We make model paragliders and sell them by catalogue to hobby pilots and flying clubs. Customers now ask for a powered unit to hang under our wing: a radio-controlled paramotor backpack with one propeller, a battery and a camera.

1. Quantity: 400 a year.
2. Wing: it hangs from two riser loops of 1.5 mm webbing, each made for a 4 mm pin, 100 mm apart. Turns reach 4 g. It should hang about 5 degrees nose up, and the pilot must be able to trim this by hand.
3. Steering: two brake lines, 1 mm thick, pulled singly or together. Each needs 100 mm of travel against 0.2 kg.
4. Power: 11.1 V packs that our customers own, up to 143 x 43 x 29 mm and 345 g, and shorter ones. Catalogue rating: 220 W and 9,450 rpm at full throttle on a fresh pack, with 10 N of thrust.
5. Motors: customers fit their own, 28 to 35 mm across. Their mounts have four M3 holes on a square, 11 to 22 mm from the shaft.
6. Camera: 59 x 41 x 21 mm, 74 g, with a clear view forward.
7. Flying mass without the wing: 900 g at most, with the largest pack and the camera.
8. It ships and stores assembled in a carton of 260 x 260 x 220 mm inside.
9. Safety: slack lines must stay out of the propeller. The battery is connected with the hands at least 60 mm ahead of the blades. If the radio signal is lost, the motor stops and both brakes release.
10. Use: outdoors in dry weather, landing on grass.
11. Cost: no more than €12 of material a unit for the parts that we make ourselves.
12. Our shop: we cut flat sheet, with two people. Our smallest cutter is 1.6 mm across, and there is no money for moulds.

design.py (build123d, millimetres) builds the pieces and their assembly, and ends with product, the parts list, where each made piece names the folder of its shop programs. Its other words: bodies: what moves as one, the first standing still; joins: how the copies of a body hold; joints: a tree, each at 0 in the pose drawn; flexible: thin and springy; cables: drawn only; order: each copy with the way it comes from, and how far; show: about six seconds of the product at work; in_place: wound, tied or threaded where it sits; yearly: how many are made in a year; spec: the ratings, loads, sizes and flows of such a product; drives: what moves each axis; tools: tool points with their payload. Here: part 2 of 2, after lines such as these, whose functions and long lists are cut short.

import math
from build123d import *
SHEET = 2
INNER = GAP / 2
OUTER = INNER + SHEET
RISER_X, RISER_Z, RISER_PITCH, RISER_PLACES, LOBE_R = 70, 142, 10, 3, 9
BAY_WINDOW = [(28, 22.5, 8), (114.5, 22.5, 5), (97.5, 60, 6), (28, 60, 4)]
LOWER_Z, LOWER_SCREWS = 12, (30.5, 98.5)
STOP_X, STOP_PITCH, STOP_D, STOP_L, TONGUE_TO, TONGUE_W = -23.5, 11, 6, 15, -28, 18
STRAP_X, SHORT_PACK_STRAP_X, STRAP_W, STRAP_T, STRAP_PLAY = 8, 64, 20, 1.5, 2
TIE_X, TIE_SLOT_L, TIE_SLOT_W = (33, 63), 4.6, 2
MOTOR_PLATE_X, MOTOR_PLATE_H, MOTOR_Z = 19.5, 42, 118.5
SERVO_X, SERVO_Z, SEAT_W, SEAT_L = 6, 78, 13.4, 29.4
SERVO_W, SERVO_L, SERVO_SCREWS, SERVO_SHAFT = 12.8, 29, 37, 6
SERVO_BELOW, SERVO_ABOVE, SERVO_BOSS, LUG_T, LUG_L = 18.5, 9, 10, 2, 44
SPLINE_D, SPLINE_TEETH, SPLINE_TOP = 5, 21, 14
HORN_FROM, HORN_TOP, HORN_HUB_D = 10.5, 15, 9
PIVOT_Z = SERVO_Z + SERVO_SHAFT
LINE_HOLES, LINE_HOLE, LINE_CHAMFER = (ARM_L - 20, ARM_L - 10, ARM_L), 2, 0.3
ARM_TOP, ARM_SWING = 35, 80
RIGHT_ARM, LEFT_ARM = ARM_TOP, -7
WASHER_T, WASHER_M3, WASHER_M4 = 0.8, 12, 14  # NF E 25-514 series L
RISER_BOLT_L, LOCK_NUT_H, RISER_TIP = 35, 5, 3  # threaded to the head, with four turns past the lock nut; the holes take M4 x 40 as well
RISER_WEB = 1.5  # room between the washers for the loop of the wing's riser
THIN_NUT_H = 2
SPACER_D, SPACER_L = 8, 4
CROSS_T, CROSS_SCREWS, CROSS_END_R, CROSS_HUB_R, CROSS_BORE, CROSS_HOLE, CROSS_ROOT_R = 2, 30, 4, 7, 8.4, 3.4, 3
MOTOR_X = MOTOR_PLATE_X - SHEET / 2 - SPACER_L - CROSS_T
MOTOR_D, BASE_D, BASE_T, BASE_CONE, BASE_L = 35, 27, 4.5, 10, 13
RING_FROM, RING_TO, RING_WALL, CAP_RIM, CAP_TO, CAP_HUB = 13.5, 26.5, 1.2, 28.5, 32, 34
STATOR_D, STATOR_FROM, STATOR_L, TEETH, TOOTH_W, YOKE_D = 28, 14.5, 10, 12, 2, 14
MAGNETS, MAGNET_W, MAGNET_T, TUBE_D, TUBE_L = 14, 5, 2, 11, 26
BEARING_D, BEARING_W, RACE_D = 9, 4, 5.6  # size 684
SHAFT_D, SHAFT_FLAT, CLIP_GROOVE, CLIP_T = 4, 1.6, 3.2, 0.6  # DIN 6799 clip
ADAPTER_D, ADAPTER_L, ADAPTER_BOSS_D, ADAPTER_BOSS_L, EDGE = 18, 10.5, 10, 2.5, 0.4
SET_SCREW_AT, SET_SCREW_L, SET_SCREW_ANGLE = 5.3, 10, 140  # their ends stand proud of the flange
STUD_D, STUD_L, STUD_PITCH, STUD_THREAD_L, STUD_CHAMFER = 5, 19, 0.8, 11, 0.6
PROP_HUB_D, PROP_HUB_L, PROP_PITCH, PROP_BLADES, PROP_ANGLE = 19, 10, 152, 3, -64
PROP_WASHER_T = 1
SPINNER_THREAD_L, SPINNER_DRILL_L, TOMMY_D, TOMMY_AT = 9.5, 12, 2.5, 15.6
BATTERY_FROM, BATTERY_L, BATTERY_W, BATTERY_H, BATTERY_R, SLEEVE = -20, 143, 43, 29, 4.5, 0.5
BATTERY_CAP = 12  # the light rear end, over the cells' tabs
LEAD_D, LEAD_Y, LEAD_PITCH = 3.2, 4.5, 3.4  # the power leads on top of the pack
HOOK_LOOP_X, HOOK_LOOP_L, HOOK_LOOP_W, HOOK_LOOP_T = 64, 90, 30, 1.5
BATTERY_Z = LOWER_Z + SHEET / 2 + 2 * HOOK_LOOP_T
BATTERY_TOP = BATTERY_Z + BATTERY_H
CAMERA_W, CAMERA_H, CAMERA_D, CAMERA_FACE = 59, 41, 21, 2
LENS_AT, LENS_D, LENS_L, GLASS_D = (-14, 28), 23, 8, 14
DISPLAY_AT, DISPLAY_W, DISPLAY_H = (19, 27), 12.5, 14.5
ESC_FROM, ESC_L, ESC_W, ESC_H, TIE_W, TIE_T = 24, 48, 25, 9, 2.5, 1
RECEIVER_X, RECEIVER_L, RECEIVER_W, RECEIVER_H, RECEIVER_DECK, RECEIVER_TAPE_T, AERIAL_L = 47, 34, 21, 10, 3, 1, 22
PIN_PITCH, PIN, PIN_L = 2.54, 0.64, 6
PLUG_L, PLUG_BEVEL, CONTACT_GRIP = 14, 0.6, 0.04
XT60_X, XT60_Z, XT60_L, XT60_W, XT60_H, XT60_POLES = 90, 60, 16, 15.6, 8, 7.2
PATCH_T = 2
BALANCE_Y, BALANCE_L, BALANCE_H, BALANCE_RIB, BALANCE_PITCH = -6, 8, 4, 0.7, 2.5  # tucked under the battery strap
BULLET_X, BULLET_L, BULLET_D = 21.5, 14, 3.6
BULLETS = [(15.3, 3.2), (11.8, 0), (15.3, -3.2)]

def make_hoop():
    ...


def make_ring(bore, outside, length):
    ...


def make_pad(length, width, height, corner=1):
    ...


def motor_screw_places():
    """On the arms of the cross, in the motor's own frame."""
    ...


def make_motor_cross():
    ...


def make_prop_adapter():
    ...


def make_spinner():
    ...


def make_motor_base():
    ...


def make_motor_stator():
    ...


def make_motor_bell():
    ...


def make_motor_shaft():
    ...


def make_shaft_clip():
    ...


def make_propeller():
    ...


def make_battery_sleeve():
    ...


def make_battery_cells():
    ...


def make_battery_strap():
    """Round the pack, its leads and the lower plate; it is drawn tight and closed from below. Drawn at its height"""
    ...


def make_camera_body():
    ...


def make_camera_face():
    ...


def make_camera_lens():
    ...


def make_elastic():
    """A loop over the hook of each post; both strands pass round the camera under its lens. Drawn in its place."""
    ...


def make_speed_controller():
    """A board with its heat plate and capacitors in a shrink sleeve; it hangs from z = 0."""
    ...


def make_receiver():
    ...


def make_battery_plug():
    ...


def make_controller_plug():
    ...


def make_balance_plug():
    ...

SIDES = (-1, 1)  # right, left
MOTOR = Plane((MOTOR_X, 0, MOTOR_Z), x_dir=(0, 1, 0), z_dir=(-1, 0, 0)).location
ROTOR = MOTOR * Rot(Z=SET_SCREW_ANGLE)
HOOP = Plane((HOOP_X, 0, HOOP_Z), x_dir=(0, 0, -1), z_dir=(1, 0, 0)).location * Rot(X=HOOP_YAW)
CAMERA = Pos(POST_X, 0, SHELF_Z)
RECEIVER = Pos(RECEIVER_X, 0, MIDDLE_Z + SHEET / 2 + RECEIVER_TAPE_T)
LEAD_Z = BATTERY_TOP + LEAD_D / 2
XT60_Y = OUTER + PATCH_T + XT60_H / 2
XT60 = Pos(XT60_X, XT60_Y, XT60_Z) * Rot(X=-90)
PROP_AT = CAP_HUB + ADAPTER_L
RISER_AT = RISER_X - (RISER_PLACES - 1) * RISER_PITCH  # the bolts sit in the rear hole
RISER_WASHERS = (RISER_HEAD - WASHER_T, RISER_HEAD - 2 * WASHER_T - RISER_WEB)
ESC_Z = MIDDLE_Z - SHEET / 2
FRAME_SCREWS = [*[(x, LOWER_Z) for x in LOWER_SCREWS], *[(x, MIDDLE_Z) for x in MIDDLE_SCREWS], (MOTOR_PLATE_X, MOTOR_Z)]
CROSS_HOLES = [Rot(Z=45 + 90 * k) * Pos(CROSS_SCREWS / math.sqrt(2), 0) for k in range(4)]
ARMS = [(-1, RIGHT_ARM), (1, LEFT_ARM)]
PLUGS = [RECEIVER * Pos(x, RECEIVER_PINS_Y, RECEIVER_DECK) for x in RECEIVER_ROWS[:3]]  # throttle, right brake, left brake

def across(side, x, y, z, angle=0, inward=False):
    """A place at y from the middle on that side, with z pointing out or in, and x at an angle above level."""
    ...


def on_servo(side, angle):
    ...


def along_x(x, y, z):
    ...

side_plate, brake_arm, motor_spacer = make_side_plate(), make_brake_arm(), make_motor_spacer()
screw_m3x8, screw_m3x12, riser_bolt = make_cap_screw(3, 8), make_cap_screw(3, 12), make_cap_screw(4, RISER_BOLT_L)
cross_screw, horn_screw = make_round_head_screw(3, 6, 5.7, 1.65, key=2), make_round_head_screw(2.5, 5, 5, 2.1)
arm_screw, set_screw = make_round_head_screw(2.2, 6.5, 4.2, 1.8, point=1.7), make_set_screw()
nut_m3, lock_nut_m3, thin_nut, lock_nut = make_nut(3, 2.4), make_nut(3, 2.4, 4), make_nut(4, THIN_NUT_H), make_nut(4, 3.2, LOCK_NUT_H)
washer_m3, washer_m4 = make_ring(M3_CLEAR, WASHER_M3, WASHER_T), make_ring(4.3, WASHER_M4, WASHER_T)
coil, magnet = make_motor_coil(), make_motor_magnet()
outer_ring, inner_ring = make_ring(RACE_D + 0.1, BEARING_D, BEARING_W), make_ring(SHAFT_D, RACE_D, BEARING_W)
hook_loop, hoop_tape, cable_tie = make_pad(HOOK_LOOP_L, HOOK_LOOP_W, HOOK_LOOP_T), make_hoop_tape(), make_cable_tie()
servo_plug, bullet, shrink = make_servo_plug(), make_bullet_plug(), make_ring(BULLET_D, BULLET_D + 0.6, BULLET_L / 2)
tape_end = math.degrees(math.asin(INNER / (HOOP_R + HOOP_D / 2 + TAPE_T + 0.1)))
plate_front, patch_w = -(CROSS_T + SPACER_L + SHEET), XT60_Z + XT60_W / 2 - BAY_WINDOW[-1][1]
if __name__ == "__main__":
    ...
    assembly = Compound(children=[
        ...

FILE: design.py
        *[across(s, RISER_AT, y, RISER_Z) * thin_nut for s in SIDES for y in (RISER_WASHERS[1] - THIN_NUT_H, OUTER)],  # Riser nut, thread lock
        *[across(s, RISER_AT, INNER, RISER_Z, inward=True) * lock_nut for s in SIDES],  # Riser lock nut
        MOTOR * Pos(Z=-CROSS_T) * make_motor_cross(),  # Motor cross-1
        *[MOTOR * at * Pos(Z=-CROSS_T) * Rot(X=180) * cross_screw for at in motor_screw_places()],  # Cross screw, thread lock
        *[MOTOR * at * Pos(Z=-CROSS_T - SPACER_L) * motor_spacer for at in CROSS_HOLES],  # Motor spacer
        *[MOTOR * at * Pos(Z=plate_front - WASHER_T) * washer_m3 for at in CROSS_HOLES],  # Motor washer
        *[MOTOR * at * Pos(Z=plate_front - WASHER_T) * Rot(X=180) * screw_m3x12 for at in CROSS_HOLES],  # Motor screw, thread lock
        *[MOTOR * at * Rot(Z=90) * nut_m3 for at in CROSS_HOLES],  # Motor nut
        MOTOR * make_motor_base(),  # Motor base-1
        MOTOR * Pos(Z=STATOR_FROM) * make_motor_stator(),  # Motor stator-1
        *[MOTOR * Pos(Z=STATOR_FROM) * Rot(Z=360 * k / TEETH) * coil for k in range(TEETH)],  # Motor coil
        *[MOTOR * Pos(Z=z) * outer_ring for z in (0, TUBE_L - BEARING_W)],  # Bearing outer ring
        *[ROTOR * Pos(Z=z) * inner_ring for z in (0, TUBE_L - BEARING_W)],  # Bearing inner ring
        ROTOR * make_motor_shaft(),  # Motor shaft-1
        ROTOR * Pos(Z=-CLIP_T) * make_shaft_clip(),  # Shaft clip-1
        ROTOR * make_motor_bell(),  # Motor rotor-1
        ROTOR * Pos(Z=RING_FROM) * make_ring(MOTOR_D - 2 * RING_WALL, MOTOR_D, RING_TO - RING_FROM),  # Motor flux ring-1
        *[ROTOR * Pos(Z=STATOR_FROM) * Rot(Z=360 * k / MAGNETS) * magnet for k in range(MAGNETS)],  # Motor magnet
        ROTOR * Pos(Z=CAP_HUB) * make_prop_adapter(),  # Prop adapter-1
        *[ROTOR * Pos(Z=CAP_HUB + SET_SCREW_AT) * Rot(Y=90 * s) * Pos(Z=SHAFT_FLAT + SET_SCREW_L) * set_screw for s in SIDES],  # Set screw, thread lock
        MOTOR * Pos(Z=PROP_AT) * Rot(Z=PROP_ANGLE) * make_propeller(),  # Propeller-1
        ROTOR * Pos(Z=PROP_AT + PROP_HUB_L) * make_ring(5.3, 10, PROP_WASHER_T),  # Prop washer-1
        MOTOR * Pos(Z=PROP_AT + PROP_HUB_L + PROP_WASHER_T) * Rot(Z=-45) * make_spinner(),  # Spinner-1
        HOOP * make_hoop(),  # Hoop-1
        *[HOOP * Rot(X=flip) * Rot(Z=-tape_end) * hoop_tape for flip in (0, 180)],  # Hoop tape
        Pos(HOOK_LOOP_X, 0, LOWER_Z + SHEET / 2) * hook_loop,  # Hook tape-1
        Pos(HOOK_LOOP_X, 0, BATTERY_Z - HOOK_LOOP_T) * hook_loop,  # Loop tape-1
        Pos(BATTERY_FROM, 0, BATTERY_Z) * make_battery_sleeve(),  # Battery sleeve-1
        Pos(BATTERY_FROM, 0, BATTERY_Z) * make_battery_cells(),  # Battery cells-1
        Pos(STRAP_X, 0, 0) * make_battery_strap(),  # Battery strap-1
        XT60 * make_battery_plug(),  # Battery plug-1
        across(1, XT60_X + XT60_L / 2, OUTER, BAY_WINDOW[-1][1] + patch_w / 2) * make_pad(XT60_L, patch_w, PATCH_T),  # Plug patch-1
        Pos(STRAP_X, BALANCE_Y, BATTERY_TOP) * make_balance_plug(),  # Balance plug-1
        XT60 * make_controller_plug(),  # Controller plug-1
        Pos(ESC_FROM, 0, ESC_Z) * make_speed_controller(),  # Speed controller-1
        *[Pos(x, 0, ESC_Z) * cable_tie for x in TIE_X],  # Cable tie
        *[along_x(BULLET_X, y, MOTOR_Z + z) * bullet for y, z in BULLETS],  # Bullet plug
        *[along_x(BULLET_X, y, MOTOR_Z + z) * shrink for y, z in BULLETS],  # Plug sleeve
        *[along_x(BULLET_X + BULLET_L / 2, y, MOTOR_Z + z) * shrink for y, z in BULLETS],  # Socket sleeve
        RECEIVER * Pos(Z=-RECEIVER_TAPE_T) * make_pad(RECEIVER_W - 2, RECEIVER_L - 4, RECEIVER_TAPE_T),  # Receiver tape-1
        RECEIVER * make_receiver(),  # Receiver-1
        *[at * servo_plug for at in PLUGS],  # Servo plug
        CAMERA * make_camera_body(),  # Camera body-1
        CAMERA * make_camera_face(),  # Camera face-1
        CAMERA * along_x(CAMERA_D + LENS_L - 3, *LENS_AT) * make_camera_lens(),  # Camera lens-1
        CAMERA * along_x(CAMERA_D - CAMERA_FACE, *DISPLAY_AT) * make_pad(DISPLAY_W, DISPLAY_H, CAMERA_FACE - 0.6),  # Camera display-1
        make_elastic(),  # Elastic-1
    ])


def copies(name, *numbers):
    return [f"{name}-{n}" for n in numbers]


def every(name, count):
    return copies(name, *range(1, count + 1))


def put(names, way, travel):
    return {"put": names, "from": way, "travel": travel}


def cable(d, finish, *through):
    return {"d": d, "finish": f"{finish} plastic", "through": [["frame", list(at), list(way)] for at, way in through]}


def servo_lead(colours, *through):
    """Minus, plus and signal side by side through (place, way, step from core to core)."""
    return [cable(1.1, colour, *[(Vector(at) + Vector(step) * k, way) for at, way, step in through]) for k, colour in enumerate(colours, -1)]


def plug_end(number, way=1):
    """Where a lead leaves a servo plug; way -1 for one that runs into it."""
    mouth = Plane(PLUGS[number - 1] * Pos(Z=PLUG_L))
    return mouth.origin, mouth.z_dir * way, mouth.y_dir * PIN_PITCH


def spread(way, toward):
    """The step from core to core of a flat lead, square to its way."""
    way = Vector(way).normalized()
    return (Vector(toward) - way * way.dot(Vector(toward))).normalized() * 1.2


def via(*rows):
    return [(at, way, spread(way, toward)) for at, way, toward in rows]


AFT, FORE, RIGHT, LEFT, DOWN, UP = (-1, 0, 0), (1, 0, 0), (0, -1, 0), (0, 1, 0), (0, 0, -1), (0, 0, 1)
MOTOR_UNIT = "brushless outrunner motor 3530, 920 rpm/V, 11.1 V 220 W, sensorless, with two 684 ball bearings"
SERVO_UNIT = "mini servo 13 x 29, 4 kg cm at 5 V, 280:1 spur gears, potentiometer, with horn"
BATTERY_UNIT = "lithium polymer battery 3S 11.1 V 4.5 Ah 30C"
CAMERA_UNIT = "action camera 59 x 41 x 21, cordless, with its own built-in battery"
TAPE_UNIT = "self-adhesive hook-and-loop tape 30 x 90"
G10 = {"material": "phenolic laminate", "finish": "#1e1e20 plastic"}
MOTOR_FIXED = ["Motor base-1", "Motor stator-1", *every("Motor coil", TEETH), *every("Bearing outer ring", 2)]
MOTOR_TURNING = ["Motor rotor-1", "Motor flux ring-1", "Motor shaft-1", "Shaft clip-1", *every("Motor magnet", MAGNETS), *every("Bearing inner ring", 2)]
CAMERA_PARTS = ["Camera body-1", "Camera face-1", "Camera lens-1", "Camera display-1"]
ESC_MID, ESC_FRONT, SERVO_LEAD_Y, SERVO_LEAD_Z = ESC_Z - ESC_H / 2, ESC_FROM + ESC_L, OUTER - SERVO_BELOW + 2, SERVO_Z + SERVO_L / 2
JR = ("brown", "red", "orange")
# Ways of the leads between the side plates: place, direction and, for a flat lead, the side of its signal core
PHASES = [  # colour, bullet plug, way across the front of the motor plate, place at the speed controller
    ("black", BULLETS[0], [((50, 2, 126), (0, -1, 0)), ((37.5, -17, 120), (-0.6, -0.3, -0.8)), ((27, -12, 97), (-0.7, 0.6, -0.3)), ((12, -2, 81), (0, 0.1, -1))], -2),
    ("blue", BULLETS[1], [((47, 0.5, 121), (0, -1, 0.2)), ((32.5, -16, 118), (-0.5, -0.4, -0.8)), ((24, -14.5, 96.5), (-0.7, 0.5, -0.5)), ((13, -6.5, 80.5), (0, 0, -1))], -5.5),
    ("red", BULLETS[2], [((50, 2, 116), (0, -1, 0.1)), ((39, -14, 114), (-0.7, -0.3, -0.7)), ((27.5, -7.5, 97), (-0.8, 0.6, -0.2)), ((12, 2.5, 80), (0.2, 0.2, -1))], 1.5)]
POLES = [  # colour, side of the pair, way from the strap out through the left window and forward, way back round the plate's front edge to the speed controller
    ("red", 1, [((32.5, 21.5, 54.5), (0, 1, 0.3)), ((45, 33, 63.6), FORE)],
     [((118.5, 30.5, 63.6), (1, -1, 0)), ((121, 24, 63.6), RIGHT), ((118.5, 17.5, 63.6), (-1, -1, 0))]),
    ("black", -1, [((32.5, 23.5, 49.5), (0.2, 0.9, 0.35)), ((45, 33, 56.4), FORE)],
     [((118.5, 30.5, 56.4), (1, -1, 0)), ((121, 24, 56.4), RIGHT), ((118.5, 17.5, 56.4), (-1, -1, 0))])]
THROTTLE_WAY = [((19, -12.5, 75), (0.1, -0.2, 1), LEFT), ((28, -13, 82), (0.8, 0.1, 0.6), LEFT), ((32.5, -11.5, 94.5), UP, LEFT)]
RIGHT_SERVO_WAY = [((10.5, -11.5, 96.5), (0.9, -0.4, 0), LEFT), ((22, -21, 93), (1, -0.2, -0.3), LEFT), ((37, -21.5, 89.5), (1, 0, 0.1), LEFT),
                   ((43, -21.5, 98), UP, AFT), ((43, -17.5, 103.5), LEFT, (-1, 0, 0.5))]
LEFT_SERVO_WAY = [((10, 10.5, 96.5), FORE, LEFT), ((28, 8, 95.5), (1, -0.3, 0.1), LEFT), ((44, -4, 101.5), (0.4, -0.9, 0.1), (1, 0.4, 0))]


def arm_parts(n):
    return [*[f"{name}-{n}" for name in ("Servo output", "Servo horn", "Horn screw", "Brake arm")], *copies("Arm screw", 2 * n - 1, 2 * n)]


def line_hole(side, angle):
    return list((on_servo(side, angle) * Pos(LINE_HOLES[-1], 0, HORN_TOP + SHEET / 2)).position)


def frame_screws(first, way):
    numbers = range(first, first + len(FRAME_SCREWS))
    return [put(copies("Frame nut", *numbers[:-1]), UP, 8), put(copies("Frame nut", numbers[-1]), FORE, 8),
            put(copies("Frame washer", *numbers), way, 5), put(copies("Frame screw, thread lock", *numbers), way, 12)]


def servo_steps(n, way):
    pair = (2 * n - 1, 2 * n)
    return [put([f"Servo case-{n}", f"Servo output-{n}"], way, 25), put(copies("Servo screw", *pair), way, 12), put(copies("Servo lock nut", *pair), [-v for v in way], 6),
            {"group": f"arm {n}", "steps": [{"put": [f"Servo horn-{n}"]}, put([f"Brake arm-{n}"], way, 5), put(copies("Arm screw", *pair), way, 10)]},
            put([f"@arm {n}"], way, 10), put([f"Horn screw-{n}"], way, 10)]


def riser_steps(n, way):
    return [{"group": f"riser {n}", "steps": [{"put": [f"Riser bolt-{n}"]},
                                              *[put([f"Riser {name}-{k}"], [-v for v in way], RISER_BOLT_L + 2)
                                                for name in ("washer", "nut, thread lock") for k in (2 * n - 1, 2 * n)]]},
            put([f"@riser {n}"], way, 15), put([f"Riser lock nut-{n}"], [-v for v in way], 10)]


product = {
    "name": "RC paramotor backpack unit",
    "yearly": 400,
    "pieces": {
        "Side plate": {"folder": "side_plate", **G10},
        "Lower plate": {"folder": "lower_plate", **G10},
        "Middle plate": {"folder": "middle_plate", **G10},
        "Motor plate": {"folder": "motor_plate", **G10},
        "Brake arm": {"folder": "brake_arm", **G10},
        "Hoop": {"folder": "hoop", "material": "PVC", "finish": "#ff4a14 plastic", "flexible": True},
        "Frame screw, thread lock": {"bought": "ISO4762 M3x8", "finish": "blackened steel"},
        "Frame washer": {"bought": "large washer NF E 25-514 L, 3.2 x 12 x 0.8", "material": "steel", "finish": "zinc steel", "grams": 0.66},
        "Frame nut": {"bought": "ISO4032 M3", "finish": "zinc steel"},
        "Pack stop": {"bought": "round threaded spacer M3 x 15, 6 across, nylon", "material": "PA6", "finish": "black plastic", "grams": 0.4, "threads": [
            {"male": False, "d": 3, "pitch": 0.5, "from": [0, 0, 0], "to": [0, 0, STOP_L]}]},
        "Stop screw": {"bought": "ISO4762 M3x8", "finish": "blackened steel"},
        "Servo screw": {"bought": "ISO4762 M3x8", "finish": "blackened steel"},
        "Servo lock nut": {"bought": "ISO10511 M3", "finish": "zinc steel"},
        "Horn screw": {"bought": "ISO7045 M2.5x5", "finish": "zinc steel"},
        "Arm screw": {"bought": "TAPPING 2.2x6.5", "finish": "zinc steel"},
        "Riser bolt": {"bought": "socket cap screw M4 x 35, fully threaded, A2-70", "material": "stainless steel", "finish": "stainless steel", "grams": 3.9, "threads": [
            {"male": True, "d": 4, "pitch": 0.7, "from": [0, 0, 0], "to": [0, 0, -RISER_BOLT_L]}]},
        "Riser washer": {"bought": "large washer NF E 25-514 L, 4.3 x 14 x 0.8", "material": "stainless steel", "finish": "stainless steel", "grams": 0.88},
        "Riser nut, thread lock": {"bought": "ISO4035 M4", "finish": "stainless steel"},
        "Riser lock nut": {"bought": "ISO10511 M4", "finish": "stainless steel"},
        "Cross screw, thread lock": {"bought": "ISO7380 M3x6", "finish": "blackened steel"},
        "Motor screw, thread lock": {"bought": "ISO4762 M3x12", "finish": "zinc steel"},
        "Motor washer": {"bought": "large washer NF E 25-514 L, 3.2 x 12 x 0.8", "material": "steel", "finish": "zinc steel", "grams": 0.66},
        "Motor nut": {"bought": "ISO4032 M3", "finish": "zinc steel"},
        "Set screw, thread lock": {"bought": "ISO4026 M3x10", "finish": "stainless steel"},
        "Prop washer": {"bought": "ISO7089 M5", "finish": "stainless steel"},
        "Motor cross": {"bought": "cross mount for 35 mm outrunner motors, 16 x 19 to 30 x 30, M3", "material": "aluminium", "finish": "black anodised aluminium", "grams": 4},
        "Motor spacer": {"bought": "plain spacer 3.2 x 8 x 4", "material": "aluminium", "finish": "black anodised aluminium", "grams": 0.45},
        "Prop adapter": {"bought": "set-screw propeller adapter, 4 mm bore, M5 stud", "material": "aluminium", "finish": "aluminium", "grams": 6.4, "threads": [
            {"male": True, "d": STUD_D, "pitch": STUD_PITCH, "from": [0, 0, ADAPTER_L + STUD_L - STUD_THREAD_L], "to": [0, 0, ADAPTER_L + STUD_L]},
            *[{"male": False, "d": 3, "pitch": 0.5, "from": [side * ADAPTER_D / 2, 0, SET_SCREW_AT], "to": [side * SHAFT_D / 2, 0, SET_SCREW_AT]} for side in SIDES]]},
        "Spinner": {"bought": "spinner nut M5, 12 across", "material": "aluminium", "finish": "aluminium", "grams": 4, "threads": [
            {"male": False, "d": STUD_D, "pitch": STUD_PITCH, "from": [0, 0, 0], "to": [0, 0, SPINNER_THREAD_L]}]},
        "Motor base": {"bought": MOTOR_UNIT, "material": "aluminium", "finish": "aluminium", "grams": 12, "threads": [
            {"male": False, "d": 3, "pitch": 0.5, "from": list(at.position), "to": list(at.position + (0, 0, BASE_T))} for at in motor_screw_places()]},
        "Motor stator": {"bought": MOTOR_UNIT, "material": "steel", "finish": "steel", "grams": 20},
        "Motor coil": {"bought": MOTOR_UNIT, "material": "copper", "finish": "copper", "grams": 1.1},
        # the balls and shields between the rings are left out
        "Bearing outer ring": {"bought": MOTOR_UNIT, "material": "steel", "finish": "steel", "grams": 0.7},
        "Bearing inner ring": {"bought": MOTOR_UNIT, "material": "steel", "finish": "steel", "grams": 0.3},
        "Motor shaft": {"bought": MOTOR_UNIT, "material": "steel", "finish": "steel", "grams": 4.2},
        "Shaft clip": {"bought": MOTOR_UNIT, "material": "steel", "finish": "blackened steel", "grams": 0.1},
        "Motor rotor": {"bought": MOTOR_UNIT, "material": "aluminium", "finish": "aluminium", "grams": 5.5},
        "Motor flux ring": {"bought": MOTOR_UNIT, "material": "steel", "finish": "#e0d020 paint", "grams": 13},
        "Motor magnet": {"bought": MOTOR_UNIT, "material": "steel", "finish": "chrome", "grams": 0.75},
        "Propeller": {"bought": "three-blade propeller 8 x 6 inch, glass-filled nylon", "material": "PA6-GF30", "finish": "#1c1c1e plastic", "grams": 16},
        # motor, gears, potentiometer and board are inside the case and not drawn
        "Servo case": {"bought": SERVO_UNIT, "material": "ABS", "finish": "black plastic", "grams": 20},
        "Servo output": {"bought": SERVO_UNIT, "material": "brass", "finish": "brass", "grams": 1.5, "threads": [
            {"male": False, "d": 2.5, "pitch": 0.45, "from": [0, 0, SPLINE_TOP], "to": [0, 0, SPLINE_TOP - 5]}]},
        "Servo horn": {"bought": "heavy-duty servo horn, 21 teeth, 4.5 thick, holes at 12 and 29", "material": "PA6-GF30", "finish": "black plastic", "grams": 1.4},
        "Battery sleeve": {"bought": BATTERY_UNIT, "material": "PVC", "finish": "#101012 plastic", "grams": 10},
        "Battery cells": {"bought": BATTERY_UNIT, "finish": "#9a9c84 plastic", "grams": 335},
        "Battery plug": {"bought": "XT60 socket, 60 A", "material": "PA6", "finish": "yellow plastic", "grams": 3.5},
        "Controller plug": {"bought": "XT60 plug, 60 A", "material": "PA6", "finish": "yellow plastic", "grams": 3.5},
        "Battery strap": {"bought": "non-slip hook-and-loop battery strap 20 x 200, with buckle", "material": "fabric", "finish": "black fabric", "grams": 4},
        "Plug patch": {"bought": "self-adhesive hook-and-loop patch, both halves", "material": "fabric", "finish": "black fabric", "grams": 0.1},
        "Balance plug": {"bought": "JST XH plug, 4 poles", "material": "PA6", "finish": "white plastic", "grams": 0.4},
        "Hook tape": {"bought": TAPE_UNIT, "material": "fabric", "finish": "black fabric", "grams": 0.8},
        "Loop tape": {"bought": TAPE_UNIT, "material": "fabric", "finish": "black fabric", "grams": 0.8},
        "Speed controller": {"bought": "brushless speed controller 30 A, 11.1 V, with brake, low-voltage cut-off and 5 V 3 A receiver supply", "finish": "black plastic", "grams": 25},
        "Cable tie": {"bought": "cable tie 2.5 x 100", "material": "PA6", "finish": "white plastic", "grams": 0.3, "flexible": True},
        "Bullet plug": {"bought": "gold bullet plug pair 3.5 mm, 40 A", "material": "brass", "finish": "gold", "grams": 1},
        "Plug sleeve": {"bought": "clear shrink sleeve 4.8", "material": "PVC", "finish": "clear", "grams": 0.05},
        "Socket sleeve": {"bought": "black shrink sleeve 4.8", "material": "PVC", "finish": "black plastic", "grams": 0.05},
        "Receiver": {"bought": "radio receiver 2.4 GHz, 6 channels, 5 V, with failsafe", "material": "ABS", "finish": "dark grey plastic", "grams": 7},
        "Receiver tape": {"bought": "double-sided foam tape 1 mm", "material": "foam", "finish": "black foam", "grams": 0.1},
        "Servo plug": {"bought": "servo plug, 3 poles, 2.54 mm, 3 A", "material": "PA6", "finish": "black plastic", "grams": 0.4},
        "Hoop tape": {"bought": "clear adhesive tape 15 mm", "material": "PVC", "finish": "clear", "grams": 0.2, "flexible": True},
        "Camera body": {"bought": CAMERA_UNIT, "material": "PC", "finish": "#303032 plastic", "grams": 69},
        "Camera face": {"bought": CAMERA_UNIT, "material": "PC", "finish": "#dcdcd6 paint", "grams": 4},
        "Camera lens": {"bought": CAMERA_UNIT, "material": "glass", "finish": "#2a1c1a plastic", "grams": 0.7},
        "Camera display": {"bought": CAMERA_UNIT, "material": "glass", "finish": "#a09a80 plastic", "grams": 0.6},
        "Elastic": {"bought": "rubber band 4.5 x 1", "material": "rubber EPDM", "finish": "black rubber", "grams": 1.5},
    },
    "bodies": {
        "frame": [],
        "propeller": [*MOTOR_TURNING, "Prop adapter-1", *every("Set screw, thread lock", 2), "Propeller-1", "Prop washer-1", "Spinner-1"],
        "right arm": arm_parts(1),
        "left arm": arm_parts(2),
    },
    "joins": [
        ["Hook tape-1", "Lower plate-1", "glue"], ["Loop tape-1", "Battery sleeve-1", "glue"],
        *[["Battery strap-1", held, "tie"] for held in ("Battery sleeve-1", "Lower plate-1")],
        ["Plug patch-1", "Side plate-2", "glue"], ["Plug patch-1", "Controller plug-1", "glue"],
        ["Receiver tape-1", "Middle plate-1", "glue"], ["Receiver tape-1", "Receiver-1", "glue"],
        # plugs hold by their sprung contacts, one to each core, and pull off by hand: press
        *[[plug, "Receiver-1", "press"] for plug in every("Servo plug", len(PLUGS))],
        ["Battery plug-1", "Controller plug-1", "press"],
        # a sleeve is shrunk on each half of a plug, so that no phase is bare: crimp
        *[[f"{half} sleeve-{n}", f"Bullet plug-{n}", "crimp"] for half in ("Plug", "Socket") for n in (1, 2, 3)],
        *[[tie, held, "tie"] for tie in every("Cable tie", 2) for held in ("Speed controller-1", "Middle plate-1")],
        *[[tape, "Hoop-1", "glue"] for tape in every("Hoop tape", 2)],
        # fixed inside the camera as it is sold: glue
        ["Camera lens-1", "Camera body-1", "glue"], ["Camera display-1", "Camera body-1", "glue"],
        # stretched round the camera and looped over a hook of each plate: tie
        *[["Elastic-1", held, "tie"] for held in ("Side plate-1", "Side plate-2", "Camera body-1")],
    ],
    "joints": [
        {"name": "propeller", "type": "hinge", "on": "frame", "moves": "propeller", "at": [MOTOR_X - STATOR_FROM, 0, MOTOR_Z], "axis": AFT},
        *[{"name": f"{name} brake", "type": "hinge", "on": "frame", "moves": f"{name} arm", "at": [SERVO_X, side * (OUTER + SERVO_BOSS), PIVOT_Z], "axis": LEFT,
           "range": [angle - ARM_TOP, angle - ARM_TOP + ARM_SWING]} for name, (side, angle) in zip(("right", "left"), ARMS)],
    ],
    # The winding suits the propeller on a full pack: at 12.6 V full throttle gives 9450 rpm, 0.17 N m, 17.4 A, 219 W and 10 N of thrust;
    # at 11.1 V it gives 8500 rpm and 155 W. Level flight needs about 2.5 N.
    # An arm pulls its line through 105 at the outer hole, with 4.8 N at stall. Each servo has a channel of its own, which the transmitter mixes.
    # The horn goes on at the first tooth under the top place; the channel's end points then set top and full brake (the servo turns 120 degrees,
    # the swing and one tooth take 97), and the receiver stores the top place and zero throttle as its failsafe.
    "drives": [
        {"joint": "propeller", "by": ["Motor stator-1", "Motor rotor-1"], "rated": 0.17, "peak": 0.26, "speed": 56700, "brake": False},
        *[{"joint": f"{name} brake", "by": [f"Servo case-{n}", f"Servo output-{n}"], "rated": 0.2, "peak": 0.39, "speed": 400, "brake": False}
          for n, name in enumerate(("right", "left"), 1)],
    ],
    # The pull of a brake line at the outer hole, an estimate
    "tools": [{"on": f"Brake arm-{n}", "at": line_hole(*arm), "payload_kg": 0.2} for n, arm in enumerate(ARMS, 1)],
    # 11.1 V rail: battery (135 A) > XT60, the main switch > 2.5 mm2 leads > 30 A speed controller > three 2.5 mm2 phases > motor (18 A, 30 A peak).
    # 5 V rail: speed controller (3 A) > throttle lead > receiver > one lead to each servo (0.9 A at stall).
    # Each servo drives its own motor from its own potentiometer. The speed controller senses and brakes the propeller through the phases.
    # Stop: the transmitter's throttle cut, or the receiver's failsafe. The camera has its own cell.
    # As in flying models, the pack has no fuse or protection board: the speed controller cuts the motor at low voltage.
    "cables": [
        *[cable(LEAD_D, colour, *[((x, LEAD_Y - side * LEAD_PITCH / 2, LEAD_Z), FORE) for x in (BATTERY_FROM + BATTERY_CAP, STRAP_X + STRAP_W / 2)], *way,
                ((XT60_X - XT60_L / 2, XT60_Y, XT60_Z + side * XT60_POLES / 2), FORE)) for colour, side, way, _ in POLES],
        *[cable(LEAD_D, colour, ((XT60_X + XT60_L, XT60_Y, XT60_Z + side * XT60_POLES / 2), FORE), *way, ((ESC_FRONT, side * XT60_POLES / 2, ESC_MID), AFT))
          for colour, side, _, way in POLES],
        *[cable(LEAD_D, colour, ((MOTOR_X - BASE_T, y, MOTOR_Z + z), FORE), ((BULLET_X, y, MOTOR_Z + z), FORE)) for colour, (y, z), *_ in PHASES],
        *[cable(LEAD_D, colour, ((BULLET_X + BULLET_L, y, MOTOR_Z + z), FORE), *way, ((ESC_FROM, end, ESC_MID), FORE)) for colour, (y, z), way, end in PHASES],
        *servo_lead(JR, *via(((ESC_FROM, -9.5, ESC_MID), AFT, LEFT), *THROTTLE_WAY), plug_end(1, -1)),
        *servo_lead(JR, *via(((SERVO_X, -SERVO_LEAD_Y, SERVO_LEAD_Z), UP, LEFT), *RIGHT_SERVO_WAY), plug_end(2, -1)),
        *servo_lead(JR, *via(((SERVO_X, SERVO_LEAD_Y, SERVO_LEAD_Z), UP, LEFT), *LEFT_SERVO_WAY), plug_end(3, -1)),
        # the battery's balance lead loops out sideways, no further aft than the pack
        *[cable(1.2, colour, ((BATTERY_FROM + 5.5 - 1.4 * k, -BATTERY_W / 2, 31), (-0.1, -1, 0.3)), ((-14.5 - 1.4 * k, -30, 42), UP),
                ((-12 - 1.2 * k, -20 + 0.7 * k, 52), (0.4, 0.9, 0)),
                ((STRAP_X - BALANCE_L / 2, BALANCE_Y + (k - 1.5) * BALANCE_PITCH, BATTERY_TOP + BALANCE_H / 2), FORE))
          for k, colour in enumerate(("black", "white", "red", "white"))],
    ],
    "order": [
        {"put": ["Side plate-2"]},
        put(["Lower plate-1", "Middle plate-1", "Motor plate-1"], RIGHT, 10),
        *frame_screws(6, LEFT),
        put(["Hook tape-1"], UP, 10),
        put(every("Pack stop", 2), UP, 10), put(every("Stop screw", 2), DOWN, 12),
        put(["Side plate-1"], RIGHT, 10),
        *frame_screws(1, RIGHT),
        *servo_steps(1, RIGHT), *servo_steps(2, LEFT),
        *riser_steps(1, RIGHT), *riser_steps(2, LEFT),
        {"group": "motor", "steps": [{"put": [*MOTOR_FIXED, *MOTOR_TURNING]}, put(["Motor cross-1"], FORE, 6), put(every("Cross screw, thread lock", 4), FORE, 8)]},
        put(every("Motor washer", 4), FORE, 5), put(every("Motor screw, thread lock", 4), FORE, 16), put(every("Motor spacer", 4), AFT, 12),
        put(["@motor"], AFT, 40), put(every("Motor nut", 4), AFT, 35),
        put(["Speed controller-1"], DOWN, 8),
        {"put": every("Cable tie", 2), "in_place": "tied"},
        put(["Receiver tape-1"], UP, 10), {"put": ["Receiver-1"], "path": [[0, 0, 2], [24, 0, 0], [0, 0, 15]]},
        *[put([plug], UP, 10) for plug in every("Servo plug", 3)],
        # plugs and sleeves come on the leads of their units, and are only pushed together here
        put(every("Bullet plug", 3), FORE, 10), put(every("Plug sleeve", 3), FORE, 15), put(every("Socket sleeve", 3), FORE, 10),
        put(["Prop adapter-1"], AFT, 12),
        *[put([f"Set screw, thread lock-{n}"], list(Plane(ROTOR).x_dir * way), 12) for n, way in enumerate(SIDES, 1)],
        put(["Propeller-1"], AFT, 25), put(["Prop washer-1"], AFT, 15), put(["Spinner-1"], AFT, 15),
        {"group": "battery", "steps": [{"put": ["Battery sleeve-1", "Battery cells-1"]}, put(["Loop tape-1"], DOWN, 5), put(["Balance plug-1"], UP, 10)]},
        {"put": ["@battery"], "path": [[0, 0, 2], [160, 0, 0]]},
        {"put": ["Battery strap-1"], "in_place": "threaded"},
        {"put": ["Hoop-1"], "in_place": "threaded"},
        {"put": every("Hoop tape", 2), "in_place": "wound"},
        put(CAMERA_PARTS, FORE, 45),
        {"put": ["Elastic-1"], "in_place": "tied"},
        # the main plug is closed last, from outside
        put(["Plug patch-1"], LEFT, 5), put(["Controller plug-1"], LEFT, 10), put(["Battery plug-1"], AFT, 9),
    ],
    "show": [
        {"move": {"propeller": 720, "left brake": LEFT_ARM - ARM_TOP}, "seconds": 1.2, "steady": True},
        {"move": {"propeller": 1800, "right brake": 70}, "seconds": 1.2, "steady": True},
        {"move": {"propeller": 2880, "right brake": 0, "left brake": LEFT_ARM - ARM_TOP + 70}, "seconds": 1.2, "steady": True},
        {"move": {"propeller": 3600, "right brake": ARM_SWING, "left brake": LEFT_ARM - ARM_TOP + ARM_SWING}, "seconds": 1.2, "steady": True},
        {"move": {"propeller": 3960, "right brake": 0, "left brake": 0}, "seconds": 1.2},
    ],
    "spec": {"grams": 809, "volts": 11.1, "watts": 220, "rpm": 9450, "use": "model aircraft, outdoor",
             # each riser in a turn at 4 g, and the full thrust
             "loads": [*[{"on": f"Riser bolt-{n}", "newtons": 16, "way": UP, "at": [RISER_AT, side * (RISER_WASHERS[0] - RISER_WEB / 2), RISER_Z]} for n, side in enumerate(SIDES, 1)],
                       {"on": "Prop adapter-1", "newtons": 10, "way": FORE, "at": [MOTOR_X - PROP_AT, 0, MOTOR_Z]}]},
}
